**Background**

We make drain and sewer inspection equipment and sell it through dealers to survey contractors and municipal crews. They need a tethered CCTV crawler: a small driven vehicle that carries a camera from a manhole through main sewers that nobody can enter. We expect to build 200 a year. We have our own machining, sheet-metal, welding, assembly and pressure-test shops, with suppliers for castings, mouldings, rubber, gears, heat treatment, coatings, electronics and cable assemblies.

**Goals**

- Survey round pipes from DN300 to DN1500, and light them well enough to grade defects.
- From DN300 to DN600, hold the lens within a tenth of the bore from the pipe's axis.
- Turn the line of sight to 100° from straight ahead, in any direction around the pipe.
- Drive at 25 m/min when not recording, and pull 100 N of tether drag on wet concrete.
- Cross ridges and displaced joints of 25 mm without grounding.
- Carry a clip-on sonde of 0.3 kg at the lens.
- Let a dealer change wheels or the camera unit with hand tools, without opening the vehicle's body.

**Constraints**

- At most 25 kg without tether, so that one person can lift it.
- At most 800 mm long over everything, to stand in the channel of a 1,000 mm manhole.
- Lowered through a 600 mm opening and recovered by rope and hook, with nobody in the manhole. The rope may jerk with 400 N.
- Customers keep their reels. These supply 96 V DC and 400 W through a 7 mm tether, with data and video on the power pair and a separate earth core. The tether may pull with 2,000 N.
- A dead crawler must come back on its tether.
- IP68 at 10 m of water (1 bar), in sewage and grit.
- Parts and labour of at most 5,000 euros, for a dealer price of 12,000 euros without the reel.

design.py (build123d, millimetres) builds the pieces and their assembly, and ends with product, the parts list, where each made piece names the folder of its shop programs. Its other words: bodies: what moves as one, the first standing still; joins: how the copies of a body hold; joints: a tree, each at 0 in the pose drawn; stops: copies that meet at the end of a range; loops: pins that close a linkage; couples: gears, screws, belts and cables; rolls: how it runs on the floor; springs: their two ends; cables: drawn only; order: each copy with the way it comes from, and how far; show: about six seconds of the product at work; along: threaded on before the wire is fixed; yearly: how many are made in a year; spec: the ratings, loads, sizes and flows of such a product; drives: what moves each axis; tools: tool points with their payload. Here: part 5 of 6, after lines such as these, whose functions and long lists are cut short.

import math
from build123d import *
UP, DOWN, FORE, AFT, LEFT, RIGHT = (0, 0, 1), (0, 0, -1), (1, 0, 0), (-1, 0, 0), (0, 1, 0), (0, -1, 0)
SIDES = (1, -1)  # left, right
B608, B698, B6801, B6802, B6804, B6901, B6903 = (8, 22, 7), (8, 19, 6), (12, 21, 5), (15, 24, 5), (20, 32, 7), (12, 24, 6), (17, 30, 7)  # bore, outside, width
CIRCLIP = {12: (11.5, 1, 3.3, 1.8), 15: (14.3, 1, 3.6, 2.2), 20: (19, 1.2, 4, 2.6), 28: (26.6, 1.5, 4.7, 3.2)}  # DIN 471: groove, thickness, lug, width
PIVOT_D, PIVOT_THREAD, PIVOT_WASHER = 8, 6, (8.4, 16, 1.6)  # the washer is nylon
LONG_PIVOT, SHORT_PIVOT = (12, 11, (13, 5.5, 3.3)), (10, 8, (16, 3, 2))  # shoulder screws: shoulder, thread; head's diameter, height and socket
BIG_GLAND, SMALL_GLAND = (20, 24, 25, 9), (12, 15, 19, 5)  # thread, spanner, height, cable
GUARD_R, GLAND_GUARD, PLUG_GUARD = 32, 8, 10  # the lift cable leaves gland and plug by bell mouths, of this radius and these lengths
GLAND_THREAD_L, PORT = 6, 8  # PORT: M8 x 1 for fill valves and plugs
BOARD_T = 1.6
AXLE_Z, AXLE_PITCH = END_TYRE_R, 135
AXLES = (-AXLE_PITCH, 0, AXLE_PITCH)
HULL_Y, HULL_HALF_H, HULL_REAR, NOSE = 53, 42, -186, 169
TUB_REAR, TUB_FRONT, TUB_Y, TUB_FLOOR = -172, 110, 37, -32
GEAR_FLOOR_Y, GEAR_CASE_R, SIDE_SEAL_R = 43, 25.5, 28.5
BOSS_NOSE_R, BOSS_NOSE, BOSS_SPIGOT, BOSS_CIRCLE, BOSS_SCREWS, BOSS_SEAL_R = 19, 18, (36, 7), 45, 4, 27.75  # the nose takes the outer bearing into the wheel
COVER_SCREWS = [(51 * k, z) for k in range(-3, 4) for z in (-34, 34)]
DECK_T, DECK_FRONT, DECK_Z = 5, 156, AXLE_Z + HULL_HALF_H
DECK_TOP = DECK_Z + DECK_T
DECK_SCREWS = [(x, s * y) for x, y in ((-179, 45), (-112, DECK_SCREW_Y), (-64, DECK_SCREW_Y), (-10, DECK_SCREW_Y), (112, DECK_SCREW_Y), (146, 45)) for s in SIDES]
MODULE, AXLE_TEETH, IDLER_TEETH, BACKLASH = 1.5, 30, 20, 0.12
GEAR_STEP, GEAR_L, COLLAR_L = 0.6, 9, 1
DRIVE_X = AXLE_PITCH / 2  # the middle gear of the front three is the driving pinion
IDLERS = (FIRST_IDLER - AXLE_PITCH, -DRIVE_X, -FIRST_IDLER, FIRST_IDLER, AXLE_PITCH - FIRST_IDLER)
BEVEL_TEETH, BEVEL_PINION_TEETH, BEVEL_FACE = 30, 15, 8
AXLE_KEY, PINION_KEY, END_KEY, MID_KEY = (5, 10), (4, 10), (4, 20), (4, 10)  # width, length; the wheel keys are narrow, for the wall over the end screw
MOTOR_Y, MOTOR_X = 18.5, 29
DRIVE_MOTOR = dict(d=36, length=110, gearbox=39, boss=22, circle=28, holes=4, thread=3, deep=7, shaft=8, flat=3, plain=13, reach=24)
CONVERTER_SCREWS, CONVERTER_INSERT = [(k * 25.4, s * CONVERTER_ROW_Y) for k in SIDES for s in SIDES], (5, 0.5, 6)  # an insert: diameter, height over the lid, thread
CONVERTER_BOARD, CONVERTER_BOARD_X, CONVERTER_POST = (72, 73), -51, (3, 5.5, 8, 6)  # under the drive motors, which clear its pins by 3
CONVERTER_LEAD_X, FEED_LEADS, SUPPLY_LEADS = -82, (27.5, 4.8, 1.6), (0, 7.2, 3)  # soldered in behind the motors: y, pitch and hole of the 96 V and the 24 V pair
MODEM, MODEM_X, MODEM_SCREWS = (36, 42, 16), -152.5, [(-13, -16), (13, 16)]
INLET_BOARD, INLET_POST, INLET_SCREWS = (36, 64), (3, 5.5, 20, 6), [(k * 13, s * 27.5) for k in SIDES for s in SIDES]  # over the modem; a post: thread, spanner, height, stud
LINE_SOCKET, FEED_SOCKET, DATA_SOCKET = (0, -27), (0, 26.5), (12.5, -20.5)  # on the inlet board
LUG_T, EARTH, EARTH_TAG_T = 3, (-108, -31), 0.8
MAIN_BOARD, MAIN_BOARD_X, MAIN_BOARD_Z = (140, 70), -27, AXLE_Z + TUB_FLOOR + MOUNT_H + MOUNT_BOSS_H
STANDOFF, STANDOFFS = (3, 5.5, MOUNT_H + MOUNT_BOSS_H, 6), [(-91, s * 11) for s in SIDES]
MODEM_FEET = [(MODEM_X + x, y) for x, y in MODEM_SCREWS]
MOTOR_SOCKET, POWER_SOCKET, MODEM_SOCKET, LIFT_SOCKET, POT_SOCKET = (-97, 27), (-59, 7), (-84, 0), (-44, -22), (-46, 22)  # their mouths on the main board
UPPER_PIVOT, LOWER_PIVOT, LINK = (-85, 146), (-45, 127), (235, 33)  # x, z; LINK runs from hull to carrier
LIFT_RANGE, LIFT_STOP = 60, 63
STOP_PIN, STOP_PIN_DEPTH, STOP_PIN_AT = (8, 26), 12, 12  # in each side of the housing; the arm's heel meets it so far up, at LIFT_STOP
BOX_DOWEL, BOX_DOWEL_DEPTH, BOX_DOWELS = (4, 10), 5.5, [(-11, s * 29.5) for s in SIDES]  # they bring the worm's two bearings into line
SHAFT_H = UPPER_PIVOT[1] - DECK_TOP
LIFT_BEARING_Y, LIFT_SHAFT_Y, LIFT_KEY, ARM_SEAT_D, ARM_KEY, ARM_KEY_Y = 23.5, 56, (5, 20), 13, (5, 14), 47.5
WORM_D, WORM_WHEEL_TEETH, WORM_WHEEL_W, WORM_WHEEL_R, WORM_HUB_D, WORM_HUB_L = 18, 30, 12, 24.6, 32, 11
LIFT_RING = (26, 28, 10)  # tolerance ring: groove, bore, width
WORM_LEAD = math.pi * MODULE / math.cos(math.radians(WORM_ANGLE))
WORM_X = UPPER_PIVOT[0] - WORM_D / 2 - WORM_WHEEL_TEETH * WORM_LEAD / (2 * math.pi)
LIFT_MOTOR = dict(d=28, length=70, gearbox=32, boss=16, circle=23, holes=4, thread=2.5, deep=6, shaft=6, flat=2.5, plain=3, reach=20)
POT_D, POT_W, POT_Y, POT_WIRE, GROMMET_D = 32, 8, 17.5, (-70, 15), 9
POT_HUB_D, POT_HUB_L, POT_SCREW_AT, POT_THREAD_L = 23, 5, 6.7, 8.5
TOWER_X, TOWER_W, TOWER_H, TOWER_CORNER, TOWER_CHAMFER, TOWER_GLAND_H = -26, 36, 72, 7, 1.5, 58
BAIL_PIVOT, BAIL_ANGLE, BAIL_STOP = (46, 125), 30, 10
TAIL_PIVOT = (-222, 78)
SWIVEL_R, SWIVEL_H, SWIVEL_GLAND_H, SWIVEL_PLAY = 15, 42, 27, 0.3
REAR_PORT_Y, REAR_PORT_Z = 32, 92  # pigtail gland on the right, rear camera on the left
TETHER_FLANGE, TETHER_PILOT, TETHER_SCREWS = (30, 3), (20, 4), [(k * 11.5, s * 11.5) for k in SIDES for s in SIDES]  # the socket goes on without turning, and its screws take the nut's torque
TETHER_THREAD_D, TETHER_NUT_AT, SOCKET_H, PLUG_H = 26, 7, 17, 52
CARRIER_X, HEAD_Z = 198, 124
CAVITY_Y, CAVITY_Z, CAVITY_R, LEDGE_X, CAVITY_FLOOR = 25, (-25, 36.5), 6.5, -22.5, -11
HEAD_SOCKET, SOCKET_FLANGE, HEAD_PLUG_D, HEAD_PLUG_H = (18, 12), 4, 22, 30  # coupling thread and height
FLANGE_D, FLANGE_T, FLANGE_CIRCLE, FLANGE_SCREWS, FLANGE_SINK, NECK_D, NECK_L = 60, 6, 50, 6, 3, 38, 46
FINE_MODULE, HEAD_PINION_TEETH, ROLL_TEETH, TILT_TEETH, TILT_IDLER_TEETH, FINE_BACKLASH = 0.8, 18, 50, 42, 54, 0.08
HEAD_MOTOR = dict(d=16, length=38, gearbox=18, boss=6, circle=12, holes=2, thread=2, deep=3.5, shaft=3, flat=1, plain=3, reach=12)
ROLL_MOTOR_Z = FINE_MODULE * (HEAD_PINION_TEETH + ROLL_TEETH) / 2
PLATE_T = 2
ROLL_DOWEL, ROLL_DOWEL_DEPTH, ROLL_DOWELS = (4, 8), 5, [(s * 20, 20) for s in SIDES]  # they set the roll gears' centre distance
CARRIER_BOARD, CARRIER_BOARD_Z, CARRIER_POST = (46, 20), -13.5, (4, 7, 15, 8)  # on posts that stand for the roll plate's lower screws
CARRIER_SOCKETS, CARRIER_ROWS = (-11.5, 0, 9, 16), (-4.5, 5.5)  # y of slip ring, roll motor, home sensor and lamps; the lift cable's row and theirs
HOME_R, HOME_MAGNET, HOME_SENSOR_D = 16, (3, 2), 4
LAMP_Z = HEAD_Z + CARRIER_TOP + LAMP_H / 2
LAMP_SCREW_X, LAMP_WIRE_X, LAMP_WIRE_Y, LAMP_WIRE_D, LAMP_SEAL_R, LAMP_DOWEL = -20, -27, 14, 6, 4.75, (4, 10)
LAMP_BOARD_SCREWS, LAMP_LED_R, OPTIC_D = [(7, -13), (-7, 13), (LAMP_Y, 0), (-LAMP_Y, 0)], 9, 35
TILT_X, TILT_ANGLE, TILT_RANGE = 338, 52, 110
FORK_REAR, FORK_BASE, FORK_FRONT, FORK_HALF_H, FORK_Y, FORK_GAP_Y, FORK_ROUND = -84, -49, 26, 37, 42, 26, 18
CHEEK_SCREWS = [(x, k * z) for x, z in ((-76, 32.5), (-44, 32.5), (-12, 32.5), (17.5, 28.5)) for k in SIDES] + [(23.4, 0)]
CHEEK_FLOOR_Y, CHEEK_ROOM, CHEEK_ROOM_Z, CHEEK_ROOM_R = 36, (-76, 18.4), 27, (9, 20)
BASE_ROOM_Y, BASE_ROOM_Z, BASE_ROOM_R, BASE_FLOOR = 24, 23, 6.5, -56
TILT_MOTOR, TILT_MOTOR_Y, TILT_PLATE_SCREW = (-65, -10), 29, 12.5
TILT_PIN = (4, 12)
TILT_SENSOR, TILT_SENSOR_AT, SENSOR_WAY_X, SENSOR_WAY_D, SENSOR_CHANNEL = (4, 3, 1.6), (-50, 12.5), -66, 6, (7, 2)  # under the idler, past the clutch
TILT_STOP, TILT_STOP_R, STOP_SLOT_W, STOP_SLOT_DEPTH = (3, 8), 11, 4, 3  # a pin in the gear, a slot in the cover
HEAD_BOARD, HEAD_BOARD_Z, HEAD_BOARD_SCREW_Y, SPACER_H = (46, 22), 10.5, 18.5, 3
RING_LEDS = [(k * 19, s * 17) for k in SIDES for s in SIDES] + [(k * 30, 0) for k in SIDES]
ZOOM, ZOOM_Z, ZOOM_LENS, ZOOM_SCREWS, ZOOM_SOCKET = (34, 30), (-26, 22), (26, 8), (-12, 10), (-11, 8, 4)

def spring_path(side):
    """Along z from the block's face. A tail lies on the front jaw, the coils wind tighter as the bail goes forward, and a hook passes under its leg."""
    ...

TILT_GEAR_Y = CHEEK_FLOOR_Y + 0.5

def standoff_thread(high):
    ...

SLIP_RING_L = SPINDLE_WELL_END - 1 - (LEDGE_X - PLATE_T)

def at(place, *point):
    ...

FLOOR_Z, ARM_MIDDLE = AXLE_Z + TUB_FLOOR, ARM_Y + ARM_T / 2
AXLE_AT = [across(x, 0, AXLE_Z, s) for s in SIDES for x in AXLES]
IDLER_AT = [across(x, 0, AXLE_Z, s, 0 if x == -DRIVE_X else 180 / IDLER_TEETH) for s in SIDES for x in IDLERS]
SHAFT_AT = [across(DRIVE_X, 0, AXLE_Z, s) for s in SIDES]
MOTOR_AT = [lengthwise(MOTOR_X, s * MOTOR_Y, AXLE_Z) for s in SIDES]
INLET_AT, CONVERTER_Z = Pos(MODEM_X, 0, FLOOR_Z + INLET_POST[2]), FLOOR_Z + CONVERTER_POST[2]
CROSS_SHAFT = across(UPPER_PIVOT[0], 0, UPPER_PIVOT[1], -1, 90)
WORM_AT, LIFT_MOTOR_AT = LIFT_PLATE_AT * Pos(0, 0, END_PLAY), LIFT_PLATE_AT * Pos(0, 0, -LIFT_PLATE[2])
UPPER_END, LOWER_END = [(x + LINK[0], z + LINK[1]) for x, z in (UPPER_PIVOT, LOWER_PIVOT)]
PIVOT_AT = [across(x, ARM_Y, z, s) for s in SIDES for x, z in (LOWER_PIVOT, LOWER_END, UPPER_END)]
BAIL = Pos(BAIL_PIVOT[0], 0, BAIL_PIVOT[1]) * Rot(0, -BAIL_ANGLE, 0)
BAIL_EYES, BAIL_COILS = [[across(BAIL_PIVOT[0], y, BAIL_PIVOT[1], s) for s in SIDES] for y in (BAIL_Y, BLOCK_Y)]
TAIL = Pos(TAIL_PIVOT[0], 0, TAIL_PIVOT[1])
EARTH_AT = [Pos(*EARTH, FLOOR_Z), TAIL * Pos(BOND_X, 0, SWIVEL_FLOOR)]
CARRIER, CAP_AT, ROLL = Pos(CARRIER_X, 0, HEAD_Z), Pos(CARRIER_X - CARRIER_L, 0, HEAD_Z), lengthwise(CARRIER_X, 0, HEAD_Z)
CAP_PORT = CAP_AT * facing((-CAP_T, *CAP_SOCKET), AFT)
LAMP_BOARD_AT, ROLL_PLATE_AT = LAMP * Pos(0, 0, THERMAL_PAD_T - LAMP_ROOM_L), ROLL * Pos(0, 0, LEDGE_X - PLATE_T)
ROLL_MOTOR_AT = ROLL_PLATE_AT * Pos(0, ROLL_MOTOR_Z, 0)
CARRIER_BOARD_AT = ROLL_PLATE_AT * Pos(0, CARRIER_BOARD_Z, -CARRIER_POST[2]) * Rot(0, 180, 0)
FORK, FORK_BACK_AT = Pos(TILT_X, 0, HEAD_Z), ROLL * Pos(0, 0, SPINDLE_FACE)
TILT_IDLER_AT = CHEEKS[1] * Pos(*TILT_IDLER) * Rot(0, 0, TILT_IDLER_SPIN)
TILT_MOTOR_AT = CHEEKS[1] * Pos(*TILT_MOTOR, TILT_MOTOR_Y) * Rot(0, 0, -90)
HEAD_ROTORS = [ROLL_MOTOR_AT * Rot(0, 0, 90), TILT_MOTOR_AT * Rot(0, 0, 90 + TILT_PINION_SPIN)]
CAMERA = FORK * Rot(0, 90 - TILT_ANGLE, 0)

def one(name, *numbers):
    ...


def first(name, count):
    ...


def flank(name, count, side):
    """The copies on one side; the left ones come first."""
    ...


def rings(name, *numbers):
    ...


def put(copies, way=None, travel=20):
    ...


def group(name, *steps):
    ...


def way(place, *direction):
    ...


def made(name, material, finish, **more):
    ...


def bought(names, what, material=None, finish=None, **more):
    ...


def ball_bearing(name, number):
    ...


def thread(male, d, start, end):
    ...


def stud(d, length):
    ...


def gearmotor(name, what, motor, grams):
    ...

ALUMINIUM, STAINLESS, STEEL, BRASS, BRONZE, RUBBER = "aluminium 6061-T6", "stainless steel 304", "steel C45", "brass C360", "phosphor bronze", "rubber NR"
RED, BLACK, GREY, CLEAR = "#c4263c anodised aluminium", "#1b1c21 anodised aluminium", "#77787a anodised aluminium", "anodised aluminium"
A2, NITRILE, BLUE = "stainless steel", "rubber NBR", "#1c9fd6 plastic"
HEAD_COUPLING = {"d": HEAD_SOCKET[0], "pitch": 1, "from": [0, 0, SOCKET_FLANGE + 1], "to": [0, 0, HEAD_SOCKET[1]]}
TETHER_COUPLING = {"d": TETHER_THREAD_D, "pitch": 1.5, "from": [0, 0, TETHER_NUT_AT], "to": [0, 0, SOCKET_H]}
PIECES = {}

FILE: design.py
for entry in [
    *[made(name, ALUMINIUM, RED) for name in ("Hull", "Side cover", "Axle boss", "Tail clevis", "Tail swivel", "Carrier", "Lamp housing", "Fork", "Fork back", "Cheek cover", "Camera housing", "Camera bezel")],
    *[made(name, ALUMINIUM, BLACK) for name in ("Deck", "Lift housing")],
    *[made(name, ALUMINIUM, GREY) for name in ("Cable tower", "Carrier cap")],
    *[made(name, ALUMINIUM, CLEAR) for name in ("End rim", "Middle rim", "Lamp bezel")],
    *[made(name, ALUMINIUM, "aluminium") for name in ("Motor mount", "Bearing spacer", "Lift plate")],
    *[made(name, STAINLESS, A2) for name in ("Upper arm", "Lower arm", "Lift bracket", "Bail leg", "Bail arch",
                                             "Collar", "Clutch hub", "Roll plate", "Tilt plate", "Gear trunnion", "Wire trunnion", "Cradle")],
    *[made(name, "stainless steel 420", A2) for name in ("End axle", "Middle axle", "Lift shaft", "Roll spindle")],  # hardened under their lip seals
    made("Bail block", "stainless steel 17-4PH", A2),  # aged to H900
    *[made(name, STEEL, "steel") for name in ("Drive shaft", "Worm", "Worm wheel hub")],
    *[made(name, "case-hardening steel 16MnCr5", "steel") for name in ("Axle gear", "Drive pinion", "Idler gear")],
    *[made(name, BRASS, "brass") for name in ("Roll gear", "Head pinion", "Tilt idler")],
    *[made(name, "stainless spring steel 301", A2) for name in ("Left bail spring", "Right bail spring")],
    made("Thermal pad", "silicone", "grey plastic"),
    *[made(name, RUBBER, "black rubber") for name in ("End tyre", "Middle tyre")],
    *[made(name, "FR4", "green plastic") for name in ("Inlet board", "Converter board", "Main board", "Carrier board", "Head board")],
    *[made(name, "FR4", "white plastic") for name in ("Lamp board", "Ring board")],

    gearmotor("Drive motor", "planetary gear motor 36 mm, 24 V 60 W, 27:1, 222 rpm, 2 N m, ball-bearing output, with encoder", DRIVE_MOTOR, 560),
    gearmotor("Lift motor", "planetary gear motor 28 mm, 24 V 15 W, 139:1, 30 rpm, 2 N m, with encoder", LIFT_MOTOR, 190),
    gearmotor("Head motor", "planetary gear motor 16 mm, 12 V 2 W, 369:1, 22 rpm, 0.3 N m, with encoder", HEAD_MOTOR, 35),
    bought("Bevel wheel", "straight bevel gear, module 1.5, 30 teeth, bore 12 with keyway, hardened", "hardened steel", "blackened steel"),
    bought("Bevel pinion", "straight bevel gear, module 1.5, 15 teeth, D-bore 8, hardened", "hardened steel", "blackened steel"),
    bought("Worm wheel", "throated worm wheel, module 1.5, 30 teeth, one start right-hand, bore 28, CuSn12", BRONZE, "bronze"),
    ball_bearing("Hull bearing", 6802), ball_bearing("Cover bearing", 6903), ball_bearing("Drive bearing", 6801), ball_bearing("Pinion bearing", 698), ball_bearing("Lift bearing", 6802),
    ball_bearing("Worm foot bearing", 6901), ball_bearing("Worm top bearing", 608), ball_bearing("Roll bearing", 6804), ball_bearing("Tilt bearing", 6801),
    bought("Needle bearing", "needle roller bearing HK0808", "case-hardened sheet steel", "bright steel", grams=3),
    bought("Inner arm bush, Outer arm bush, Bail bush, Tail bush", "flanged plain bush 8 x 10 x 5.5, flange 15, plastic", "filled pa6 with solid lubricant", "dark grey plastic"),
    bought("Water seal, Grease seal", "rotary shaft seal 17 x 28 x 5, nbr", NITRILE, "black rubber"),
    bought("Lift seal", "twin-lip rotary shaft seal 15 x 24 x 7, type DC, nbr", NITRILE, "black rubber"),
    bought("Roll seal", "twin-lip rotary shaft seal 22 x 32 x 7, type DC, nbr", NITRILE, "black rubber"),
    bought("Tilt seal", "four-lobed rotary seal (X-ring) 12 x 2.5, nbr", NITRILE, "black rubber"),
    bought("Tilt shim", "shim ring 13 x 19 x 0.5 to DIN 988", A2, A2),
    bought("Clutch ring", "tolerance ring 8 x 4, as a torque limiter of 0.5 N m", "stainless spring steel 301", A2, flexible=True),
    bought("Lift clutch ring", "tolerance ring 28 x 10, as a torque limiter of 30 N m", "stainless spring steel 301", A2, flexible=True),
    *[bought(name, f"O-ring {size}, NBR 70", NITRILE, "black rubber") for name, size in (
        ("Side O-ring", "225 x 2"), ("Deck O-ring", "230 x 2"), ("Lift housing O-ring", "90 x 1.5"), ("Tower O-ring", "29 x 1.5"), ("Cap O-ring", "70 x 1.5"),
        ("Lamp O-ring", "72 x 1.5"), ("Lamp foot O-ring", "8 x 1.5"), ("Collar O-ring", "39 x 1.5"), ("Spindle O-ring", "31.5 x 1.5"), ("Fork O-ring", "59 x 1.5"),
        ("Cheek O-ring", "90 x 1.5"), ("Bracket O-ring", "6 x 1.5"), ("Trunnion O-ring", "9 x 1"), ("Camera O-ring", "65 x 1"), ("Boss O-ring", "54 x 1.5"), ("Tether O-ring", "23 x 1.5"))],
    *[bought(name, f"round-ended key {w} x {w} x {length} to DIN 6885", STEEL, "bright steel") for name, (w, length) in (
        ("Gear key", AXLE_KEY), ("Drive key", PINION_KEY), ("Worm wheel key", LIFT_KEY))],
    *[bought(name, f"round-ended key {w} x {w} x {length} to DIN 6885, A4", "stainless steel 316", A2) for name, (w, length) in (
        ("End key", END_KEY), ("Middle key", MID_KEY), ("Arm key", ARM_KEY))],
    *[bought(name, f"shaft circlip DIN 471 {d} x {CIRCLIP[d][1]}", "spring steel", "blackened steel", flexible=True) for name, d in (
        ("Bevel circlip", B6801[0]), ("Lift circlip", B6802[0]), ("Worm wheel circlip", LIFT_RING[1]), ("Roll circlip", B6804[0]))],
    bought("Trunnion clip", "DIN6799 7", flexible=True),
    *[bought(name, f"hardened dowel pin {d} m6 x {length}, steel, ISO 8734", "hardened steel, 60 HRC", "ground steel") for name, (d, length) in (
        ("Tilt pin", TILT_PIN), ("Tilt stop pin", TILT_STOP))],
    bought("Idler pin", "hardened and ground pin 8 h6 x 20, bearing steel", "hardened steel, 60 HRC", "ground steel"),
    *[bought(name, f"dowel pin {d} m6 x {length}, A2, ISO 2338", A2, A2) for name, (d, length) in (
        ("Lamp dowel", LAMP_DOWEL), ("Lift housing dowel", BOX_DOWEL), ("Roll plate dowel", ROLL_DOWEL), ("Lift stop pin", STOP_PIN))],
    bought("Mount dowel", "pull dowel pin 6 m6 x 16, tapped M4, ISO 8735", "hardened steel, 60 HRC", "ground steel"),
    bought("Arm pivot, Tail pivot", "shoulder screw 8 x 12, M6, ISO 7379, A2", A2, A2, threads=stud(PIVOT_THREAD, LONG_PIVOT[1])),
    bought("Bail pivot", "low-head shoulder screw 8 x 10, M6 x 8, A2", A2, A2, threads=stud(PIVOT_THREAD, SHORT_PIVOT[1])),
    *[bought(names, size, finish=A2) for size, names in (
        ("ISO4762 M2x4", "Slip ring screw, Zoom screw, Ring board screw"), ("ISO4762 M2x5", "Cradle screw"), ("ISO4762 M2x6", "Tilt plate screw"),
        ("ISO4762 M2x8", "Camera bezel screw"), ("ISO4762 M2.5x4", "Blanking screw"), ("ISO4762 M2.5x6", "Lamp board screw"),
        ("ISO4762 M2.5x8", "Cheek screw"), ("ISO4762 M3x6", "Main board screw, Inlet board screw, Earth screw"), ("ISO4762 M3x8", "Module screw, Head board screw"),
        ("ISO4762 M3x10", "Collar screw, Spindle screw, Fork screw, Tether socket screw"), ("ISO4762 M3x12", "Potentiometer screw, Lamp bezel screw"), ("ISO4762 M3x16", "Drive motor screw"), ("ISO4762 M3x20", "Cap screw"),
        ("ISO4762 M4x6", "Carrier board screw"), ("ISO4762 M4x8", "Roll plate screw"), ("ISO4762 M4x12", "Arm screw, Mount screw, Lift housing screw, Lift plate screw, Tower screw"), ("ISO4762 M4x20", "Bail block screw"),
        ("ISO4762 M5x8", "Stop screw"), ("ISO4762 M5x16", "Clevis screw"), ("ISO4762 M6x12", "Wheel screw"), ("ISO7380 M4x12", "Deck screw"), ("ISO7380 M5x55", "Lamp screw"),
        ("ISO7380 M3x5", "Tower top screw, Carrier top screw"), ("ISO7380 M3x6", "Converter screw, Converter board screw"), ("ISO10642 M3x5", "Hub screw"), ("ISO10642 M2x5", "Head motor screw"), ("ISO10642 M2.5x12", "Lift motor screw"), ("ISO10642 M3x14", "Boss screw"),
        ("ISO10642 M4x12", "Bracket screw"), ("ISO10642 M4x16", "Side screw"))],
    *[bought(names, size, "hardened steel, 45H", "blackened steel") for size, names in (
        ("ISO4026 M3x4", "Roll set screw, Clutch set screw, Potentiometer set screw"), ("ISO4026 M4x4", "Worm set screw"), ("ISO4026 M4x8", "Worm wheel set screw"))],
    bought("Tail washer", "NYLON M8", finish="black plastic"),
    bought("Wheel washer", "large washer ISO7093 M6, 18 x 1.6, A2", A2, A2),
    bought("Lamp washer", "large washer ISO7093 M5, 15 x 1, A2", A2, A2),
    bought("Board spacer", "round spacer M3 x 3, plain, outside 5", "brass", "brass"),
    *[bought(name, f"male-female hexagon standoff M{d} x {high} + {stud_l}, {spanner} across flats, brass", "brass", "brass", threads=[*stud(d, stud_l), thread(False, d, (0, 0, high), (0, 0, high - standoff_thread(high)))])
      for name, (d, spanner, high, stud_l) in (("Standoff", STANDOFF), ("Inlet post", INLET_POST), ("Converter post", CONVERTER_POST), ("Carrier post", CARRIER_POST))],
    bought("Lift gland", "short-thread cable gland M20 x 1.5 with trumpet nut, for 9 mm cable, nickel-plated, IP68", "brass", "nickel", grams=38, threads=stud(BIG_GLAND[0], GLAND_THREAD_L)),
    bought("Pigtail gland", "short-thread cable gland M12 x 1.5 for 5 mm cable, nickel-plated, IP68", "brass", "nickel", grams=13, threads=stud(SMALL_GLAND[0], GLAND_THREAD_L)),
    bought("Fill valve", "Schrader tank valve M8 x 1 with sealing ring and cap", A2, A2, threads=stud(PORT, 7)),
    bought("Fork plug, Deck plug", "pressure relief plug M8 x 1, 1 bar, with sealing ring", A2, A2, threads=stud(PORT, 7)),
    bought("Tether socket", "underwater square-flange socket, coupling M26 x 1.5, 3 poles, 250 V 10 A", A2, A2, grams=70, threads=[{"male": True, **TETHER_COUPLING}]),
    bought("Tether plug", "underwater cable plug M26 x 1.5, 3 poles, with 2 kN strain anchor", A2, "dark grey paint", grams=150, threads=[{"male": False, **TETHER_COUPLING}]),
    bought("Head socket", "sealed bulkhead socket M20 x 1.5, 14 poles, 60 V 3 A, IP68, with flying lead", "brass", "nickel", grams=25,
           threads=[*stud(BIG_GLAND[0], GLAND_THREAD_L), {"male": True, **HEAD_COUPLING}]),
    bought("Head plug", "overmoulded cable plug M18 x 1 with bell-mouth bend guard, 14 poles, IP68", "brass", "nickel", grams=28, threads=[{"male": False, **HEAD_COUPLING}]),
    bought("Converter", "isolated half-brick DC-DC converter, 96 V to 24 V, 500 W", "aluminium", "black plastic", grams=120,
           threads=[thread(False, 3, (x, y, 0), (x, y, -CONVERTER_INSERT[2])) for x, y in CONVERTER_SCREWS]),
    bought("Gap pad", "soft silicone thermal gap pad for a half brick, 60 x 57 x 2, 3 W/m K, self-adhesive", "silicone", "grey plastic"),
    bought("Modem", "two-wire power-line Ethernet modem and video encoder module, 24 V 4 W", "aluminium", "black plastic", grams=45),
    bought("Earth tag", "crimp ring terminal M3 for 1 mm2, tinned", "copper", "nickel"),  # on a patch that is masked from the anodising
    bought("Desiccant", "silica gel pad 10 g, self-adhesive", "felt", "white plastic", grams=10),  # gel in a felt pouch
    bought("Rear camera", "sealed reversing camera M12 x 1.5 with LEDs, 24 V 1 W", A2, A2, grams=22, threads=stud(SMALL_GLAND[0], GLAND_THREAD_L)),
    bought("Potentiometer", "hollow-shaft potentiometer 10k, 15 mm bore", "PA6", "black plastic", grams=9, threads=[thread(False, 3, (-SHAFT_H, 0, 0), (POT_THREAD_L - SHAFT_H, 0, 0))]),
    bought("Potentiometer rotor", "hollow-shaft potentiometer 10k, 15 mm bore", "brass", "brass", threads=[thread(False, 3, (-POT_HUB_D / 2, 0, POT_SCREW_AT), (-B6802[0] / 2, 0, POT_SCREW_AT))]),
    bought("Slip ring", "capsule slip ring 12.5 mm, 12 ways, 2 A", "PA6", "black plastic", grams=8),
    bought("Slip ring rotor", "capsule slip ring 12.5 mm, 12 ways, 2 A", "PA6", "black plastic", grams=3),
    bought("Slip ring sleeve", "slit rubber sleeve 5 x 9 x 6", NITRILE, "black rubber"),
    bought("Home sensor", "Hall switch, 4 mm barrel, 3.3 V", "PA6", "black plastic", grams=1),
    bought("Tilt sensor", "flat Hall switch, 3.3 V, with lead", "PA6", "black plastic"),
    bought("Grommet", "slit rubber cable bush for a 9 mm hole, bore 3", NITRILE, "black rubber"),
    bought("Home magnet", "MAGNET 3x2"),
    bought("Zoom block", "10x zoom camera block, 1080p, 12 V 3 W", "PC", "black plastic", grams=95,
           threads=[thread(False, 2, (k * ZOOM[0] / 2, 0, z), (k * (ZOOM[0] / 2 - 4), 0, z)) for k in SIDES for z in ZOOM_SCREWS]),
    bought("Lamp optic", "triple LED collimator 35 mm, 30 degrees", "PC", "clear"),
    bought("Lamp glass", "toughened glass disc 37 x 3", "glass", "clear"),
    bought("Camera window", "sapphire window 37 x 3", "glass", "clear"),
    bought("LED window", "glass disc 7 x 1.5", "glass", "clear"),
]:
    PIECES.update(entry)

HANDS, STATIONS = ("left", "right"), ("rear", "middle", "front")
AXLE_NAMES = [f"{hand} {station} wheel" for hand in HANDS for station in STATIONS]
AXLE_KINDS = [("End", 1), ("Middle", 1), ("End", 2), ("End", 3), ("Middle", 2), ("End", 4)]
IDLER_NAMES = [f"{hand} idler {k + 1}" for hand in HANDS for k in range(len(IDLERS))]
BODIES, JOINTS, JOINS, COUPLES = {"hull": one("Hull")}, [], [], []


def hinge(name, on, place, axis, copies, **more):
    BODIES[name] = copies
    JOINTS.append({"name": name, "type": "hinge", "on": on, "moves": name, "at": at(place, 0, 0, 0), "axis": list(axis), **more})


def numbered(n, *names):
    return [f"{name}-{n}" for name in names]


def fit_bearing(name, n, shaft=None, housing=None):
    """The ring whose seat isn't named slides, so that the cover or shaft comes off by hand."""
    JOINS.extend([f"{name} {ring} ring-{n}", mate, "press"] for ring, mate in (("inner", shaft), ("outer", housing)) if mate)


for n, (name, place, (kind, k)) in enumerate(zip(AXLE_NAMES, AXLE_AT, AXLE_KINDS), 1):
    shaft, boss = f"{kind} axle-{k}", f"Axle boss-{k}" if kind == "End" else f"Side cover-{k}"
    hinge(name, "hull", place * Pos(0, 0, HULL_Y), LEFT, numbered(k, f"{kind} axle", f"{kind} rim", f"{kind} tyre", f"{kind} key", *(["Hub screw"] if kind == "End" else []))
          + numbered(n, "Axle gear", "Gear key", "Hull bearing inner ring", "Cover bearing inner ring", "Wheel washer", "Wheel screw"))
    fit_bearing("Hull bearing", n, shaft)
    fit_bearing("Cover bearing", n, shaft)
    JOINS += [[f"Axle gear-{n}", shaft, "press"], [f"Water seal-{n}", boss, "press"], [f"Grease seal-{n}", boss, "press"], [f"{kind} tyre-{k}", f"{kind} rim-{k}", "overmould"]]
for n, (name, place) in enumerate(zip(IDLER_NAMES, IDLER_AT), 1):
    hinge(name, "hull", place * Pos(0, 0, GEAR_FLOOR_Y + GEAR_L / 2), LEFT, numbered(n, "Idler gear", "Needle bearing"))
    JOINS += [[f"Idler pin-{n}", "Hull-1", "press"], [f"Needle bearing-{n}", f"Idler gear-{n}", "press"]]
for n, (hand, side) in enumerate(zip(HANDS, SIDES), 1):
    hinge(f"{hand} drive shaft", "hull", SHAFT_AT[n - 1] * Pos(0, 0, GEAR_FLOOR_Y), LEFT,
          numbered(n, "Drive shaft", "Drive pinion", "Bevel wheel", "Bevel circlip") + flank("Drive key", 2, side) + flank("Drive bearing inner ring", 2, side))
    hinge(f"{hand} motor", "hull", MOTOR_AT[n - 1], FORE, numbered(n, "Drive motor shaft", "Bevel pinion", "Pinion bearing inner ring"))
    fit_bearing("Drive bearing", 2 * n - 1, f"Drive shaft-{n}")
    fit_bearing("Drive bearing", 2 * n, f"Drive shaft-{n}")
    fit_bearing("Pinion bearing", n, housing="Motor mount-1")
    JOINS += [[*numbered(n, "Drive pinion", "Drive shaft"), "press"], [f"Mount dowel-{n}", "Motor mount-1", "press"],
              [*numbered(n, "Bevel pinion", "Drive motor shaft"), "glue"]]  # retaining compound; the flat drives it
    train = sorted([*zip(AXLES, AXLE_NAMES[3 * n - 3:], flank("Axle gear", 3, side), 3 * [AXLE_TEETH]), (DRIVE_X, f"{hand} drive shaft", f"Drive pinion-{n}", IDLER_TEETH),
                    *zip(IDLERS, IDLER_NAMES[5 * n - 5:], flank("Idler gear", 5, side), 5 * [IDLER_TEETH])])
    COUPLES += [{"follows": b[1], "drive": a[1], "ratio": -a[3] / b[3], "between": [b[2], a[2]]} for a, b in zip(train, train[1:])]
    COUPLES.append({"follows": f"{hand} motor", "drive": f"{hand} drive shaft", "ratio": side * BEVEL_TEETH / BEVEL_PINION_TEETH, "between": numbered(n, "Bevel pinion", "Bevel wheel")})

ARM_BUSHES, HEAD_ROTOR = ("Inner arm bush", "Outer arm bush"), ("Head motor shaft", "Clutch hub", "Clutch set screw", "Clutch ring", "Head pinion")
hinge("lift", "hull", CROSS_SHAFT, RIGHT, numbered(1, "Lift shaft", "Worm wheel", "Worm wheel hub", "Lift clutch ring", "Worm wheel circlip", "Worm wheel key", "Worm wheel set screw", "Potentiometer rotor", "Potentiometer set screw")
      + [c for n in (1, 2) for c in numbered(n, "Upper arm", "Arm key", "Arm screw", "Stop screw", "Lift bearing inner ring", "Lift circlip") + numbered(3 * n, *ARM_BUSHES)], range=[0, LIFT_RANGE])
hinge("worm", "hull", WORM_AT, UP, numbered(1, "Worm", "Worm set screw", "Lift motor shaft", "Worm foot bearing inner ring", "Worm top bearing inner ring"))
for n, hand in enumerate(HANDS, 1):
    hinge(f"{hand} lower arm", "hull", PIVOT_AT[3 * n - 3], RIGHT, [f"Lower arm-{n}", *numbered(3 * n - 2, *ARM_BUSHES), *numbered(3 * n - 1, *ARM_BUSHES)])
hinge("carrier", "lift", Pos(UPPER_END[0], 0, UPPER_END[1]), RIGHT,
      numbered(1, "Carrier", "Carrier top screw", "Carrier cap", "Cap O-ring", "Lamp housing", "Lamp foot O-ring", "Lamp dowel", "Lamp washer", "Lamp screw", "Lamp board", "Lamp bezel", "Lamp O-ring",
               "Collar", "Collar O-ring", "Roll seal", "Roll plate", "Home sensor", "Slip ring", "Head motor", "Thermal pad", "Carrier board", "Head socket", "Head plug")
      + [c for n in (1, 2) for c in numbered(n, "Lamp optic", "Lamp glass", "Lamp bezel screw", "Roll bearing outer ring", "Slip ring screw", "Head motor screw",
                                               "Roll plate screw", "Roll plate dowel", "Carrier post", "Carrier board screw")]
      + first("Cap screw", 4) + first("Collar screw", FLANGE_SCREWS) + first("Lamp board screw", len(LAMP_BOARD_SCREWS)) + one("Arm pivot", 2, 3, 5, 6))
hinge("head roll", "carrier", ROLL, FORE,
      numbered(1, "Roll spindle", "Roll gear", "Roll set screw", "Roll circlip", "Home magnet", "Slip ring rotor", "Slip ring sleeve", "Fork", "Fork back", "Spindle O-ring", "Fork O-ring",
               "Fork plug", "Blanking screw", "Tilt plate", "Tilt pin", "Tilt sensor", "Head board")
      + [c for n in (1, 2) for c in numbered(n, "Roll bearing inner ring", "Cheek cover", "Cheek O-ring", "Tilt bearing outer ring", "Tilt seal", "Tilt shim", "Tilt plate screw", "Board spacer", "Head board screw")]
      + first("Spindle screw", 4) + first("Fork screw", 4) + first("Cheek screw", 2 * len(CHEEK_SCREWS)) + numbered(2, "Fill valve", "Head motor") + one("Head motor screw", 3, 4))
hinge("roll motor", "carrier", ROLL_MOTOR_AT, FORE, numbered(1, *HEAD_ROTOR))
hinge("head tilt", "head roll", FORK, RIGHT,
      numbered(1, "Camera housing", "Wire trunnion", "Gear trunnion", "Tilt stop pin", "Zoom block", "Camera bezel", "Camera O-ring", "Camera window", "Ring board")
      + [c for n in (1, 2) for c in numbered(n, "Tilt bearing inner ring", "Trunnion O-ring", "Trunnion clip", "Cradle", "Ring board screw")]
      + first("Cradle screw", 4) + first("Zoom screw", 4) + first("Camera bezel screw", 4) + first("LED window", len(RING_LEDS)), range=[-TILT_RANGE - TILT_ANGLE, TILT_RANGE - TILT_ANGLE])
hinge("tilt idler", "head roll", TILT_IDLER_AT * Pos(0, 0, TILT_GEAR_Y), RIGHT, ["Tilt idler-1", "Home magnet-2"])
hinge("tilt motor", "head roll", TILT_MOTOR_AT, RIGHT, numbered(2, *HEAD_ROTOR))
BAIL_RANGE, SWIVEL_RANGE = [BAIL_STOP - BAIL_ANGLE, 180 - BAIL_STOP - BAIL_ANGLE], [-91, 11.8]
# Only the lowering hook holds the bail up. As the rope is paid out its springs lay it on the aft stop, lower than the lamp pod, and there it stays on the way out and back.
hinge("bail", "hull", BAIL, RIGHT, first("Bail leg", 2) + one("Bail arch") + first("Bail bush", 2), range=BAIL_RANGE)
SPRINGS = [{"copy": f"{hand.title()} bail spring-1", "from": ["hull", at(place, *(path[0] @ 0))], "to": ["bail", at(place, *(path[-1] @ 1))]}
           for hand, place, path in zip(HANDS, BAIL_COILS, map(spring_path, SIDES))]
hinge("swivel", "hull", TAIL, LEFT, numbered(1, "Tail swivel", "Tether socket", "Tether O-ring", "Tether plug") + first("Tether socket screw", 4) + first("Tail pivot", 2) + first("Tail washer", 2)
      + numbered(2, "Pigtail gland", "Earth tag", "Earth screw"), range=SWIVEL_RANGE, holds_by="load")
COUPLES += [
    {"follows": "worm", "drive": "lift", "ratio": WORM_WHEEL_TEETH, "between": numbered(1, "Worm", "Worm wheel")},
    {"follows": "roll motor", "drive": "head roll", "ratio": -ROLL_TEETH / HEAD_PINION_TEETH, "between": numbered(1, "Head pinion", "Roll gear")},
    {"follows": "tilt idler", "drive": "head tilt", "ratio": -TILT_TEETH / TILT_IDLER_TEETH, "between": numbered(1, "Tilt idler", "Gear trunnion")},
    {"follows": "tilt motor", "drive": "tilt idler", "ratio": -TILT_IDLER_TEETH / HEAD_PINION_TEETH, "between": ["Head pinion-2", "Tilt idler-1"]},
]

fit_bearing("Worm foot bearing", 1, shaft="Worm-1")
fit_bearing("Worm top bearing", 1, housing="Lift housing-1")
for n in (1, 2):
    fit_bearing("Lift bearing", n, housing="Lift housing-1")
    fit_bearing("Roll bearing", n, housing="Collar-1")
    fit_bearing("Tilt bearing", n, housing="Fork-1")
    JOINS += [[f"Lift housing dowel-{n}", "Lift housing-1", "press"], [f"Lift stop pin-{n}", "Lift housing-1", "press"], [f"Roll plate dowel-{n}", "Carrier-1", "press"]]
    JOINS += [[f"{b}-{3 * n - k}", f"{arm} arm-{n}", "press"] for b in ARM_BUSHES for k, arm in enumerate(("Upper", "Lower", "Lower"))]
    JOINS += [[f"Lift seal-{n}", "Lift housing-1", "press"], [f"Bail bush-{n}", f"Bail leg-{n}", "press"], [f"Tail bush-{n}", "Tail clevis-1", "press"],
              [f"Bail leg-{n}", "Bail arch-1", "weld"], [f"Lamp glass-{n}", "Lamp bezel-1", "glue"], [f"Lamp optic-{n}", "Lamp board-1", "glue"]]
    JOINS += [[f"Clutch ring-{n}", mate, "press"] for mate in numbered(n, "Clutch hub", "Head pinion")]  # it grips to 0.5 N m, and then slips
JOINS += [["Lift clutch ring-1", mate, "press"] for mate in numbered(1, "Worm wheel hub", "Worm wheel")]  # it grips to 30 N m, and then slips
JOINS.append(["Home magnet-2", "Tilt idler-1", "glue"])
JOINS += [[window, "Camera bezel-1", "glue"] for window in one("Camera window") + first("LED window", len(RING_LEDS))]
JOINS += [[f"{a}-1", f"{b}-1", how] for a, b, how in (
    ("Converter", "Converter board", "solder"), ("Gap pad", "Hull", "glue"), ("Desiccant", "Hull", "glue"), ("Grommet", "Deck", "press"), ("Tilt sensor", "Fork", "glue"), ("Lamp dowel", "Carrier", "press"), ("Roll seal", "Collar", "press"),
    ("Tilt pin", "Fork", "press"), ("Tilt stop pin", "Gear trunnion", "press"), ("Home magnet", "Roll gear", "glue"), ("Home sensor", "Roll plate", "glue"),
    ("Slip ring sleeve", "Roll spindle", "press"), ("Slip ring rotor", "Slip ring sleeve", "press"))]


def gear_case_steps(n, side):
    out, inward, axles, idlers = (0, side, 0), (0, -side, 0), range(3 * n - 2, 3 * n + 1), range(5 * n - 4, 5 * n + 1)
    steps, bosses = [put(one("Idler pin", *idlers), out)], (2 * n - 1, 2 * n)
    for k in axles:
        kind, copy = AXLE_KINDS[k - 1]
        steps += [group(f"axle {k}", put(f"{kind} axle-{copy}"), put(f"Gear key-{k}", FORE), put(f"Axle gear-{k}", inward), put(rings("Hull bearing", k), inward),
                        put(rings("Cover bearing", k), out, 65)), put(f"@axle {k}", out, 30)]
    steps += [group(f"drive shaft {n}", put(f"Drive shaft-{n}"), put(f"Drive key-{2 * n - 1}", FORE), put(f"Drive pinion-{n}", inward, 35),
                    put(rings("Drive bearing", 2 * n - 1), inward, 25), put(rings("Drive bearing", 2 * n), out)),
              put(f"@drive shaft {n}", out, 35), put(f"Drive key-{2 * n}", FORE, 10), {"put": [f"Bevel wheel-{n}"], "path": [[0, -16 * side, 0], [0, 0, 70]]}, {"put": [f"Bevel circlip-{n}"], "path": [[0, -5 * side, 0], [0, 0, 60]]}]
    for k in idlers:
        steps += [group(f"idler {k}", put(f"Idler gear-{k}"), put(f"Needle bearing-{k}", out)), put(f"@idler {k}", out)]
    return steps + [
        group(f"side cover {n}", put(f"Side cover-{n}"), put(one("Boss O-ring", *bosses), out), put(one("Axle boss", *bosses), out),
              put(flank("Boss screw", 2 * BOSS_SCREWS, side), inward), put(f"Side O-ring-{n}", inward)),
        put(f"@side cover {n}", out, 65), put(flank("Side screw", len(COVER_SCREWS), side), out), put(one("Grease seal", *axles), out, 40), put(one("Water seal", *axles), out, 40)]


def arm_steps(n, side):
    out, inward, low, high = (0, side, 0), (0, -side, 0), (3 * n - 2, 3 * n - 1), 3 * n
    return [group(f"lower arm {n}", put(f"Lower arm-{n}"), put(one("Inner arm bush", *low), inward), put(one("Outer arm bush", *low), out)),
            put(f"@lower arm {n}", UP, 70), put(f"Arm pivot-{low[0]}", out, 30),
            group(f"upper arm {n}", put(f"Upper arm-{n}"), put([f"Inner arm bush-{high}", f"Stop screw-{n}"], inward), put(f"Outer arm bush-{high}", out)),
            put(f"Arm key-{n}", UP), put(f"@upper arm {n}", out, 30), put(f"Arm screw-{n}", UP)]


def clutch_steps(n, out):
    return [group(f"clutch {n}", put(f"Clutch hub-{n}"), put(f"Clutch ring-{n}", out), put(f"Head pinion-{n}", out)),
            put(f"@clutch {n}", out), put(f"Clutch set screw-{n}", way(HEAD_ROTORS[n - 1], *FORE))]


def wheel_steps(n):
    (kind, k), out = AXLE_KINDS[n - 1], LEFT if n <= 3 else RIGHT
    return [group(f"wheel {n}", put(f"{kind} rim-{k}"), put(f"{kind} tyre-{k}", out, 40), *([put(f"Hub screw-{k}", FORE, 10)] if kind == "End" else [])),
            put(f"{kind} key-{k}", FORE, 10), put(f"@wheel {n}", out, 70), put(f"Wheel washer-{n}", out), put(f"Wheel screw-{n}", out, 35)]


SIGHT, BEHIND, CAMERA_TOP, CAMERA_CHIN = [way(CAMERA, *direction) for direction in (UP, DOWN, AFT, FORE)]
ORDER = [
    put("Hull-1"), *gear_case_steps(1, 1), *gear_case_steps(2, -1),
    put(first("Converter post", 4) + one("Gap pad"), UP, 85),
    group("converter", put("Converter-1"), put("Converter board-1", UP), put(first("Converter screw", 4), UP)), put("@converter", UP, 85), put(first("Converter board screw", 4), UP, 75),
    put(numbered(1, "Modem", "Earth tag"), UP, 80), put(first("Module screw", len(MODEM_FEET)) + one("Earth screw"), UP, 80),
    put(first("Inlet post", 4), UP, 85), put("Inlet board-1", UP, 60), put(first("Inlet board screw", 4), UP, 60),
    group("motors", put("Motor mount-1"), put(rings("Pinion bearing", 1, 2), AFT), put(first("Bearing spacer", 2), AFT),
          put(first("Drive motor", 2) + first("Drive motor shaft", 2), AFT, 30), put(first("Drive motor screw", 8), FORE), put(first("Bevel pinion", 2), FORE)),
    {"put": ["@motors"], "path": [[-43, 0, 0], [0, 0, 80]]}, put(first("Mount dowel", 2), UP, 80), put(first("Mount screw", 3), UP, 80), put(first("Standoff", 2), UP, 85),
    put("Main board-1", UP, 25), put(first("Main board screw", 4), UP, 25), put("Desiccant-1", UP, 60),
    put("Tail clevis-1", AFT), put(first("Clevis screw", 4), AFT, 45), put(numbered(1, "Rear camera", "Pigtail gland"), AFT, 60),
    {"put": ["Tail bush-1"], "path": [[0, -8, 0], [0, 0, 30]]}, {"put": ["Tail bush-2"], "path": [[0, 8, 0], [0, 0, 30]]},
    put("Tail swivel-1", UP, 50), put("Earth tag-2", UP, 30), put("Earth screw-2", UP, 35), put("Tail washer-1", LEFT), put("Tail washer-2", RIGHT),
    put("Tail pivot-1", LEFT, 30), put(["Tail pivot-2", "Pigtail gland-2"], RIGHT, 30),
    # The pigtail is pushed up out of the swivel, and it and the earth lead are soldered to the socket there. It is drawn back as the socket goes down, and its gland is tightened last.
    put("Tether O-ring-1", UP), put("Tether socket-1", UP), put(first("Tether socket screw", 4), UP, 25),
    group("lift gearbox", put("Lift housing-1"), put(first("Lift housing dowel", 2), DOWN), put("Lift stop pin-1", LEFT), put("Lift stop pin-2", RIGHT),
          put(rings("Worm top bearing"), DOWN, 60), put(rings("Lift bearing", 1), LEFT), put(numbered(1, "Potentiometer", "Potentiometer rotor"), DOWN, 50),
          group("lift clutch", put("Worm wheel hub-1"), put("Lift clutch ring-1", RIGHT, 30), put("Worm wheel-1", RIGHT, 30), put("Worm wheel circlip-1", RIGHT)), put("@lift clutch", DOWN, 60),
          group("lift shaft", put("Lift shaft-1"), put("Worm wheel key-1", UP)), put("@lift shaft", RIGHT, 100), put(rings("Lift bearing", 2), RIGHT, 35),
          put("Lift circlip-1", LEFT, 30), put("Lift circlip-2", RIGHT, 30), put("Lift seal-1", LEFT, 30), put("Lift seal-2", RIGHT, 30),
          put(numbered(1, "Worm wheel set screw", "Potentiometer set screw"), DOWN, 30), put("Lift housing O-ring-1", DOWN)),
    group("lift drive", put("Lift plate-1"), put(numbered(1, "Lift motor", "Lift motor shaft"), DOWN, 25), put(first("Lift motor screw", 4), UP),
          group("worm", put("Worm-1"), put(rings("Worm foot bearing"), DOWN)), put("@worm", UP), put("Worm set screw-1", FORE)),
    group("deck", put("Deck-1"), put("Grommet-1", UP), put("@lift gearbox", UP, 30), put(first("Lift housing screw", 4) + one("Potentiometer screw"), DOWN),
          {**put("@lift drive", DOWN, 65), "lead": WORM_LEAD, "at": at(WORM_AT, 0, 0, 0)}, put(first("Lift plate screw", 2), DOWN),
          group("tower", put("Cable tower-1"), put("Tower O-ring-1", DOWN), put("Lift gland-1", FORE), put("Tower top screw-1", UP)), put("@tower", UP), put(first("Tower screw", 2), DOWN),
          put(first("Bracket O-ring", 4), UP), put(first("Lift bracket", 2), UP), put(first("Bracket screw", 4), DOWN), put(["Fill valve-1", "Deck plug-1"], UP)),
    put("Deck O-ring-1", UP), put("@deck", UP, 90), put(first("Deck screw", len(DECK_SCREWS)), UP), put(first("Bail block", 2), UP), put(first("Bail block screw", 4), UP, 25),
    group("fork", put("Fork-1"), put("Tilt seal-1", LEFT), put(["Tilt seal-2", "Tilt pin-1"], RIGHT), put("Tilt shim-1", LEFT), put("Tilt shim-2", RIGHT),
          put(rings("Tilt bearing", 1), LEFT), put(rings("Tilt bearing", 2), RIGHT), put(first("Board spacer", 2), AFT, 35), put("Head board-1", AFT, 35), put(first("Head board screw", 2), AFT, 35),
          group("tilt motor", put("Tilt plate-1"), put(numbered(2, "Head motor", "Head motor shaft"), LEFT), put(one("Head motor screw", 3, 4), RIGHT), *clutch_steps(2, RIGHT)),
          put("@tilt motor", RIGHT, 60), put(first("Tilt plate screw", 2), RIGHT), put("Camera housing-1", FORE, 80),
          group("wire trunnion", put("Wire trunnion-1"), put("Trunnion O-ring-1", RIGHT)), put("@wire trunnion", LEFT, 30),
          group("gear trunnion", put("Gear trunnion-1"), put("Trunnion O-ring-2", LEFT), put("Tilt stop pin-1", RIGHT)), put("@gear trunnion", RIGHT, 30),
          put(first("Trunnion clip", 2), SIGHT, 45), put("Tilt sensor-1", RIGHT), group("tilt idler", put("Tilt idler-1"), put("Home magnet-2", LEFT)), put("@tilt idler", RIGHT),
          group("zoom", put("Zoom block-1"), put("Cradle-1", CAMERA_TOP), put(one("Zoom screw", 1, 2), CAMERA_TOP), put("Cradle-2", CAMERA_CHIN), put(one("Zoom screw", 3, 4), CAMERA_CHIN)),
          put("@zoom", SIGHT, 70), put(first("Cradle screw", 4), SIGHT),
          group("bezel", put("Camera bezel-1"), put("Camera window-1", BEHIND), put(first("LED window", len(RING_LEDS)), SIGHT), put("Ring board-1", BEHIND), put(first("Ring board screw", 2), BEHIND)),
          put("Camera O-ring-1", SIGHT), put("@bezel", SIGHT), put(first("Camera bezel screw", 4), SIGHT),
          put("Cheek O-ring-1", LEFT), put("Cheek O-ring-2", RIGHT), put("Cheek cover-1", LEFT), put("Cheek cover-2", RIGHT),
          put(flank("Cheek screw", len(CHEEK_SCREWS), 1), LEFT), put(flank("Cheek screw", len(CHEEK_SCREWS), -1), RIGHT), put(["Fill valve-2", "Fork plug-1", "Blanking screw-1"], UP)),
    group("roll unit", put("Collar-1"), put(rings("Roll bearing", 1), AFT), put(rings("Roll bearing", 2), FORE), put("Roll seal-1", FORE), put("Collar O-ring-1", AFT),
          put("Roll spindle-1", FORE, 75), put("Roll gear-1", AFT), put("Roll set screw-1", LEFT), put("Roll circlip-1", AFT), put("Home magnet-1", AFT)),

    group("head", put("Carrier-1"), put(first("Roll plate dowel", 2), AFT, 45), put("@roll unit", FORE, 30), put(first("Collar screw", FLANGE_SCREWS), FORE, 60),
          group("roll drive", put("Roll plate-1"), put(numbered(1, "Head motor", "Head motor shaft"), AFT), put(one("Head motor screw", 1, 2), FORE), *clutch_steps(1, FORE),
                put(numbered(1, "Slip ring", "Slip ring rotor", "Home sensor"), AFT, 40), put(first("Slip ring screw", 2), AFT), put("Slip ring sleeve-1", FORE)),
          put("@roll drive", AFT, 70), put(first("Roll plate screw", 2) + first("Carrier post", 2), AFT, 45), put("Carrier board-1", AFT, 30), put(first("Carrier board screw", 2), AFT, 30),
          # The slip ring's lead now hangs out of the spindle, and is plugged into the head board before the fork goes on.
          group("fork back", put("Fork back-1"), put("Spindle O-ring-1", AFT), put("Fork O-ring-1", FORE)), put("@fork back", FORE), put(first("Spindle screw", 4), FORE),
          put("@fork", FORE), put(first("Fork screw", 4), AFT),
          group("lamp", put("Lamp housing-1"), put("Thermal pad-1", FORE), put("Lamp board-1", FORE), put(first("Lamp board screw", len(LAMP_BOARD_SCREWS)), FORE),
                put(first("Lamp optic", 2), FORE), put("Lamp O-ring-1", FORE), group("lamp bezel", put("Lamp bezel-1"), put(first("Lamp glass", 2), AFT)), put("@lamp bezel", FORE), put(first("Lamp bezel screw", 2), FORE)),
          put(numbered(1, "Lamp dowel", "Lamp foot O-ring"), UP), put("@lamp", UP), put("Lamp washer-1", UP), put(["Lamp screw-1", "Carrier top screw-1"], UP, 60),
          group("cap", put("Carrier cap-1"), put("Cap O-ring-1", FORE), put("Head socket-1", AFT)), put("@cap", AFT), put(first("Cap screw", 4), AFT, 45)),
    *arm_steps(1, 1), *arm_steps(2, -1),
    put("@head", UP, 130), put(one("Arm pivot", 2, 3), LEFT, 30), put(one("Arm pivot", 5, 6), RIGHT, 30), put("Head plug-1", AFT, 10),
    group("bail", put("Bail arch-1"), put("Bail leg-1", LEFT), put("Bail leg-2", RIGHT), put("Bail bush-1", RIGHT), put("Bail bush-2", LEFT)),
    # The bail goes in lying aft, where its springs are all but slack.
    put("Left bail spring-1", LEFT, 30), put("Right bail spring-1", RIGHT, 30), put("@bail", UP, 130), put("Bail pivot-1", LEFT), put("Bail pivot-2", RIGHT),
    *[step for n in (2, 5, 1, 3, 4, 6) for step in wheel_steps(n)],
    put("Tether plug-1", UP),
]


def cable(d, finish, body, *points):
    """Each point is a place and a heading; a name among them changes the body."""
    route = []
    for point in points:
        if isinstance(point, str):
            body = point
        else:
            route.append([body, list(point[0]), list(point[1])])
    return {"d": d, "finish": finish, "through": route}


LEAD, PLUG_Z = "black plastic", MAIN_BOARD_Z + BOARD_T + 4
TAIL_X, SOCKET_Z, SWIVEL_PORT_Z = TAIL_PIVOT[0], TAIL_PIVOT[1] + SWIVEL_H, TAIL_PIVOT[1] + SWIVEL_GLAND_H
SOCKET_CUPS = SOCKET_Z - TETHER_PILOT[1]
INLET, MODEM_END, CONVERTER_TOP = (TUB_REAR, -REAR_PORT_Y, REAR_PORT_Z), MODEM_X + MODEM[0] / 2, CONVERTER_Z + BOARD_T
LINE_PLUG, FEED_PLUG, DATA_PLUG = [at(INLET_AT, x, y, BOARD_T + 4) for x, y in (LINE_SOCKET, FEED_SOCKET, DATA_SOCKET)]
TOWER_PORT, CAP_THROAT = (TOWER_X + TOWER_W / 2, 0, DECK_TOP + TOWER_GLAND_H), at(CAP_PORT, 0, 0, HEAD_PLUG_H - PLUG_GUARD)
GLAND_THROAT = (TOWER_PORT[0] + BIG_GLAND[2] - GLAND_GUARD, *TOWER_PORT[1:])
CAP_LEADS, HEAD_PLUGS = at(CAP_PORT, 0, 0, -GLAND_THREAD_L), TILT_X + BASE_FLOOR - SPACER_H - BOARD_T - 4
SLIP_PLUG, ROLL_PLUG, HOME_PLUG, LAMP_PLUG = [at(CARRIER_BOARD_AT, -y, CARRIER_ROWS[1], BOARD_T + 3) for y in CARRIER_SOCKETS]
PLATE_X, LAMP_LEAD_X, SENSOR_Y, SENSOR_Z = CARRIER_X + LEDGE_X - PLATE_T, CARRIER_X + LAMP_WIRE_X, 1 - CHEEK_FLOOR_Y, HEAD_Z + TILT_SENSOR_AT[1]
CORES, EARTH_CORE = ((1, "red plastic"), (-1, LEAD)), "#9cc417 plastic"

# Rails: 96 V, 6 A, isolated from the mains, from the reel on the tether's pair, through the reel's fuse and latching stop button, which cuts every drive.
#   The tether's third core earths the swivel and the hull, each at a screw of its own. The inlet board gives the data to the modem, and the power through two chokes to the converter.
#   24 V, 20 A from the converter's board, through a 15 A fuse on the main board: all loads at their peaks, for seconds, take 15.2 A, or 4.1 A from the tether.
#   Each thin branch has a fuse of its own there, so that a short in it leaves the wheels their supply: head 1 A (it takes 0.7), lamp driver 1 A (0.5), modem and rear camera 0.5 A (0.2).
#   12 V, 1 A and 3.3 V from the main board; 12 V, 1 A and 3.3 V again from the head board.
# Drive motors, 3.3 A, 6.1 A peak: one DRV8245 each, which loses 0.7 W and 2.4 W; their encoders go to the controller by the same cable. Neither has a brake.
# Lift motor, 0.8 A, 1 A peak: DRV8871; its encoder and the potentiometer go to the controller. The worm holds it.
# Roll motor, 0.3 A: DRV8871 on 12 V, with its encoder and the home sensor by the lift cable and the carrier board. Pod lamps, 0.7 A: AL8860, by the same way.
# Tilt motor, 0.3 A, its encoder and the tilt sensor: head board, with a DRV8871. Both head motors are limited to 0.48 A, short of their clutches' slip.
# Zoom block and LED ring: head board, through the hollow trunnion. Hull and head each have a pressure sensor for 4 bar absolute.
# Head board: 24 V, RS-485 and video by the lift cable, the carrier board and the slip ring. Modem: the inlet board, the main board and the rear camera.
# The leads of deck, carrier cap and fork have service loops, so that each is plugged in before it is closed.
# The controller's watchdog stops all bridges 0.5 s after the last command.
CABLES = [
    cable(7, "#12808f plastic", "swivel", ((TAIL_X, 0, SOCKET_Z + PLUG_H), UP), ((TAIL_X - 8, 0, SOCKET_Z + PLUG_H + 90), (-0.2, 0, 1))),
    *[cable(1.6, core, "swivel", ((TAIL_X + 1.2 * k, 2, SOCKET_CUPS), DOWN), ((TAIL_X + 0.9 * k, -7, SWIVEL_PORT_Z), RIGHT)) for k, core in CORES],
    cable(1.6, EARTH_CORE, "swivel", ((TAIL_X, -1, SOCKET_CUPS), DOWN), ((TAIL_X, -7, SWIVEL_PORT_Z + 1.4), RIGHT)),
    cable(1.5, EARTH_CORE, "swivel", ((TAIL_X - 5, -2, SOCKET_CUPS), DOWN), ((TAIL_X, -7, SOCKET_CUPS - 5), FORE), ((TAIL_X + 7.5, 0, SOCKET_CUPS - 7), LEFT), ((TAIL_X, 7.5, SOCKET_CUPS - 10), AFT),
          ((TAIL_X - 7.5, 2, SOCKET_CUPS - 14), (0, -1, -1)), (at(EARTH_AT[1], -8.5, 0, 1.9), FORE)),
    # The pigtail has three fine-stranded cores of 0.75 mm2, thinly insulated, in a polyurethane jacket.
    cable(SMALL_GLAND[3], BLUE, "swivel", ((TAIL_X, -7, SWIVEL_PORT_Z), RIGHT), ((TAIL_X, -54, SWIVEL_PORT_Z), RIGHT), ((TAIL_X - 22, -76, SWIVEL_PORT_Z - 4), AFT),
          "hull", ((TAIL_X - 46, -54, REAR_PORT_Z + 4), LEFT), ((TAIL_X - 22, -REAR_PORT_Y, REAR_PORT_Z), FORE), (INLET, FORE)),
    cable(1.6, EARTH_CORE, "hull", (INLET, FORE), ((-146, -35, 74), (1, 0, -1)), ((-130, -34.5, 52), (0.3, 0, -1)), ((EARTH[0] - 10, EARTH[1], FLOOR_Z + 1.9), FORE)),
    cable(3, LEAD, "hull", (INLET, FORE), ((LINE_PLUG[0], LINE_PLUG[1], 74), DOWN), (LINE_PLUG, DOWN)),
    cable(2, LEAD, "hull", (DATA_PLUG, UP), ((-133, -19, 73), FORE), ((-126, -19, 65), DOWN), ((-126, -18, 54), DOWN), ((MODEM_END, -17, 45), AFT)),
    *[cable(2, core, "hull", ((FEED_PLUG[0] - 2 * k, *FEED_PLUG[1:]), UP), ((-139, 27 - 1.2 * k, 80), FORE), ((-122, 30 - 1.2 * k, 65), (0.7, 0, -1)), ((-106, 29 - 1.2 * k, 56), FORE),
            ((CONVERTER_LEAD_X - 8, y, CONVERTER_TOP + 8), FORE), ((CONVERTER_LEAD_X, y, CONVERTER_TOP), DOWN)) for k, core in CORES for y in [FEED_LEADS[0] - k * FEED_LEADS[1] / 2]],
    cable(2.5, LEAD, "hull", ((HULL_REAR + GLAND_THREAD_L, REAR_PORT_Y, REAR_PORT_Z), FORE), ((TUB_REAR + 4, REAR_PORT_Y, REAR_PORT_Z), FORE), ((-142, 24, 88), (1, -0.2, -0.3)),
          ((-125, 20, 68), DOWN), ((-125, 19, 56), DOWN), ((MODEM_END, 17, 46), AFT)),
    *[cable(2.8, core, "hull", ((CONVERTER_LEAD_X, SUPPLY_LEADS[0] - k * SUPPLY_LEADS[1] / 2, CONVERTER_TOP), UP), ((-91, 1 - 1.6 * k, 60), (-1, 0.2, 0.6)), ((-100, 10 - 1.6 * k, 72), (-0.3, 0.5, 1)),
            ((-102, 16 - 1.5 * k, 91), UP), ((-91, 15 - 1.5 * k, 102), FORE), ((POWER_SOCKET[0] + 5, POWER_SOCKET[1] - 2.5 * k, PLUG_Z), FORE)) for k, core in CORES],
    cable(2, LEAD, "hull", ((MODEM_X, -MODEM[1] / 2, 46), RIGHT), ((MODEM_X, -34.5, 56), UP), ((MODEM_X + 3, -34.5, 66), UP), ((-128, -26, 92), (1, 0.3, 0.3)), ((-106, -15, 97), (1, 0.8, 0.1)),
          ((-95, -3, 99), (1, 0.8, 0)), ((*MODEM_SOCKET, PLUG_Z), FORE)),
    *[cable(3.5, LEAD, "hull", ((MOTOR_SOCKET[0], s * MOTOR_SOCKET[1], PLUG_Z), AFT), ((-113, s * 25, 84), DOWN), ((-97, s * 22, AXLE_Z), FORE),
            ((MOTOR_X - DRIVE_MOTOR["length"] + 3, s * MOTOR_Y, AXLE_Z), FORE)) for s in SIDES],
    cable(2.5, LEAD, "hull", ((*LIFT_SOCKET, PLUG_Z), AFT), ((-88, -17, 100), AFT), ((-108, -17, 99), AFT), ((-122, -20, 84), DOWN), ((WORM_X, -22, 51), DOWN), ((WORM_X, -11, 39.5), LEFT)),
    cable(1.5, LEAD, "hull", ((*POT_WIRE, UPPER_PIVOT[1] - 9), DOWN), ((*POT_WIRE, DECK_Z + 1), DOWN), ((-77, 17, 106), (-1, 0.5, 0)), ((-100, 28, 107), AFT), ((-136, 29, 106), AFT),
          ((-143, 31, 100), DOWN), ((-136, 33, 94), FORE), ((-100, 33, 104), FORE), ((-66, 24, 103), FORE), ((*POT_SOCKET, PLUG_Z), FORE)),
    cable(3, LEAD, "hull", ((TOWER_X, -3, PLUG_Z - 1), UP), ((TOWER_X + 11, -6, 108), FORE), ((52, -13, 105), FORE), ((65, 0, 104), LEFT), ((52, 13, 105), AFT), ((TOWER_X + 12, 4, 106), AFT),
          ((TOWER_X - 1, 2, DECK_TOP + 2), UP), ((TOWER_X - 2, 0, TOWER_PORT[2] - 13), UP), ((TOWER_X + 11, 0, TOWER_PORT[2]), FORE)),
    # The lift cable has fourteen loose, fine-stranded cores in a soft jacket. 330 of it lie free between the two throats, so that it bends on 3.5 diameters or more over the whole lift.
    cable(BIG_GLAND[3], BLUE, "hull", ((TOWER_X + 11, 0, TOWER_PORT[2]), FORE), (GLAND_THROAT, FORE), ((34.5, 0.5, 187.5), (0.62, 0.04, 0.79)),
          "lift", ((79.5, 0.5, 246), (0.62, -0.09, 0.79)), ((105, -3, 258.5), (1, -0.14, 0)),
          "carrier", ((132.5, -6.5, 243), (0.53, -0.04, -0.85)), ((134, -4.5, 212), (-0.44, 0.15, -0.9)), ((109, 2, 194), (-0.99, 0.23, -0.12)),
          ((82, 9, 176.5), (-0.44, 0.18, -0.9)), ((83.5, 13, 145), (0.53, 0.07, -0.85)), (CAP_THROAT, FORE)),
    cable(2.5, LEAD, "carrier", (CAP_LEADS, FORE), ((144, 1, 134), RIGHT), ((142, -9, 134), RIGHT), ((141, -20, 121), DOWN), ((141, -10, 107), LEFT),
          (at(CARRIER_BOARD_AT, 0, CARRIER_ROWS[0], BOARD_T + 4), FORE)),
    cable(2, LEAD, "carrier", ((PLATE_X - 5, 0, HEAD_Z), AFT), ((153, 0, 126), AFT), ((145, -6, 121), (0, -1, -0.9)), (SLIP_PLUG, FORE)),
    cable(2, LEAD, "carrier", ((138, 0, HEAD_Z + ROLL_MOTOR_Z - 6), DOWN), ((139, 3, 128), DOWN), (ROLL_PLUG, FORE)),
    cable(1.2, LEAD, "carrier", ((PLATE_X - 5, 0, HEAD_Z - HOME_R), AFT), ((163, 3, 113), (0, 0.6, 1)), ((162, 9, 120), UP), ((155, 9, 126), AFT), ((148, 9, 121), DOWN), (HOME_PLUG, FORE)),
    *[cable(1.3, core, "carrier", ((LAMP_PLUG[0], LAMP_PLUG[1] + 0.7 * k, LAMP_PLUG[2]), AFT), ((148, y + 2, 123), UP), ((160, y, 136), FORE), ((LAMP_LEAD_X, y, 148), UP), ((LAMP_LEAD_X, y, LAMP_Z - 7), UP),
            ((LAMP_LEAD_X + 7, y, LAMP_Z), FORE), (at(LAMP_BOARD_AT, y, 0, 0), FORE)) for k, core in CORES for y in [LAMP_WIRE_Y + 0.7 * k]],
    cable(2, LEAD, "head roll", ((PLATE_X + SLIP_RING_L + 8, 0, HEAD_Z), FORE), ((TILT_X + FORK_REAR + 1, 0, HEAD_Z), FORE), ((263, -9, 124), RIGHT), ((263, -18, 133), UP), ((262, -6, 144), LEFT),
          ((262, 8, 144), LEFT), ((263, 18, 136), DOWN), ((264, 9, 127), RIGHT), ((HEAD_PLUGS, 0, HEAD_Z + 3), FORE)),
    cable(1.2, LEAD, "head roll", ((TILT_X + TILT_SENSOR_AT[0] - 2, SENSOR_Y, SENSOR_Z), AFT), ((TILT_X + SENSOR_WAY_X + 4, SENSOR_Y, SENSOR_Z), AFT), ((TILT_X + SENSOR_WAY_X - 1, -30, SENSOR_Z), LEFT),
          ((TILT_X + SENSOR_WAY_X - 1, -24, SENSOR_Z), LEFT), ((268.5, -17.5, 140), (0, 1, 0.6)), ((HEAD_PLUGS, -13.5, HEAD_Z + 18), FORE)),
    cable(1.5, LEAD, "head roll", ((HEAD_PLUGS, 14, HEAD_Z + 4), AFT), ((266, 17, 121), DOWN), ((270, 8, HEAD_Z + TILT_MOTOR[1]), RIGHT)),
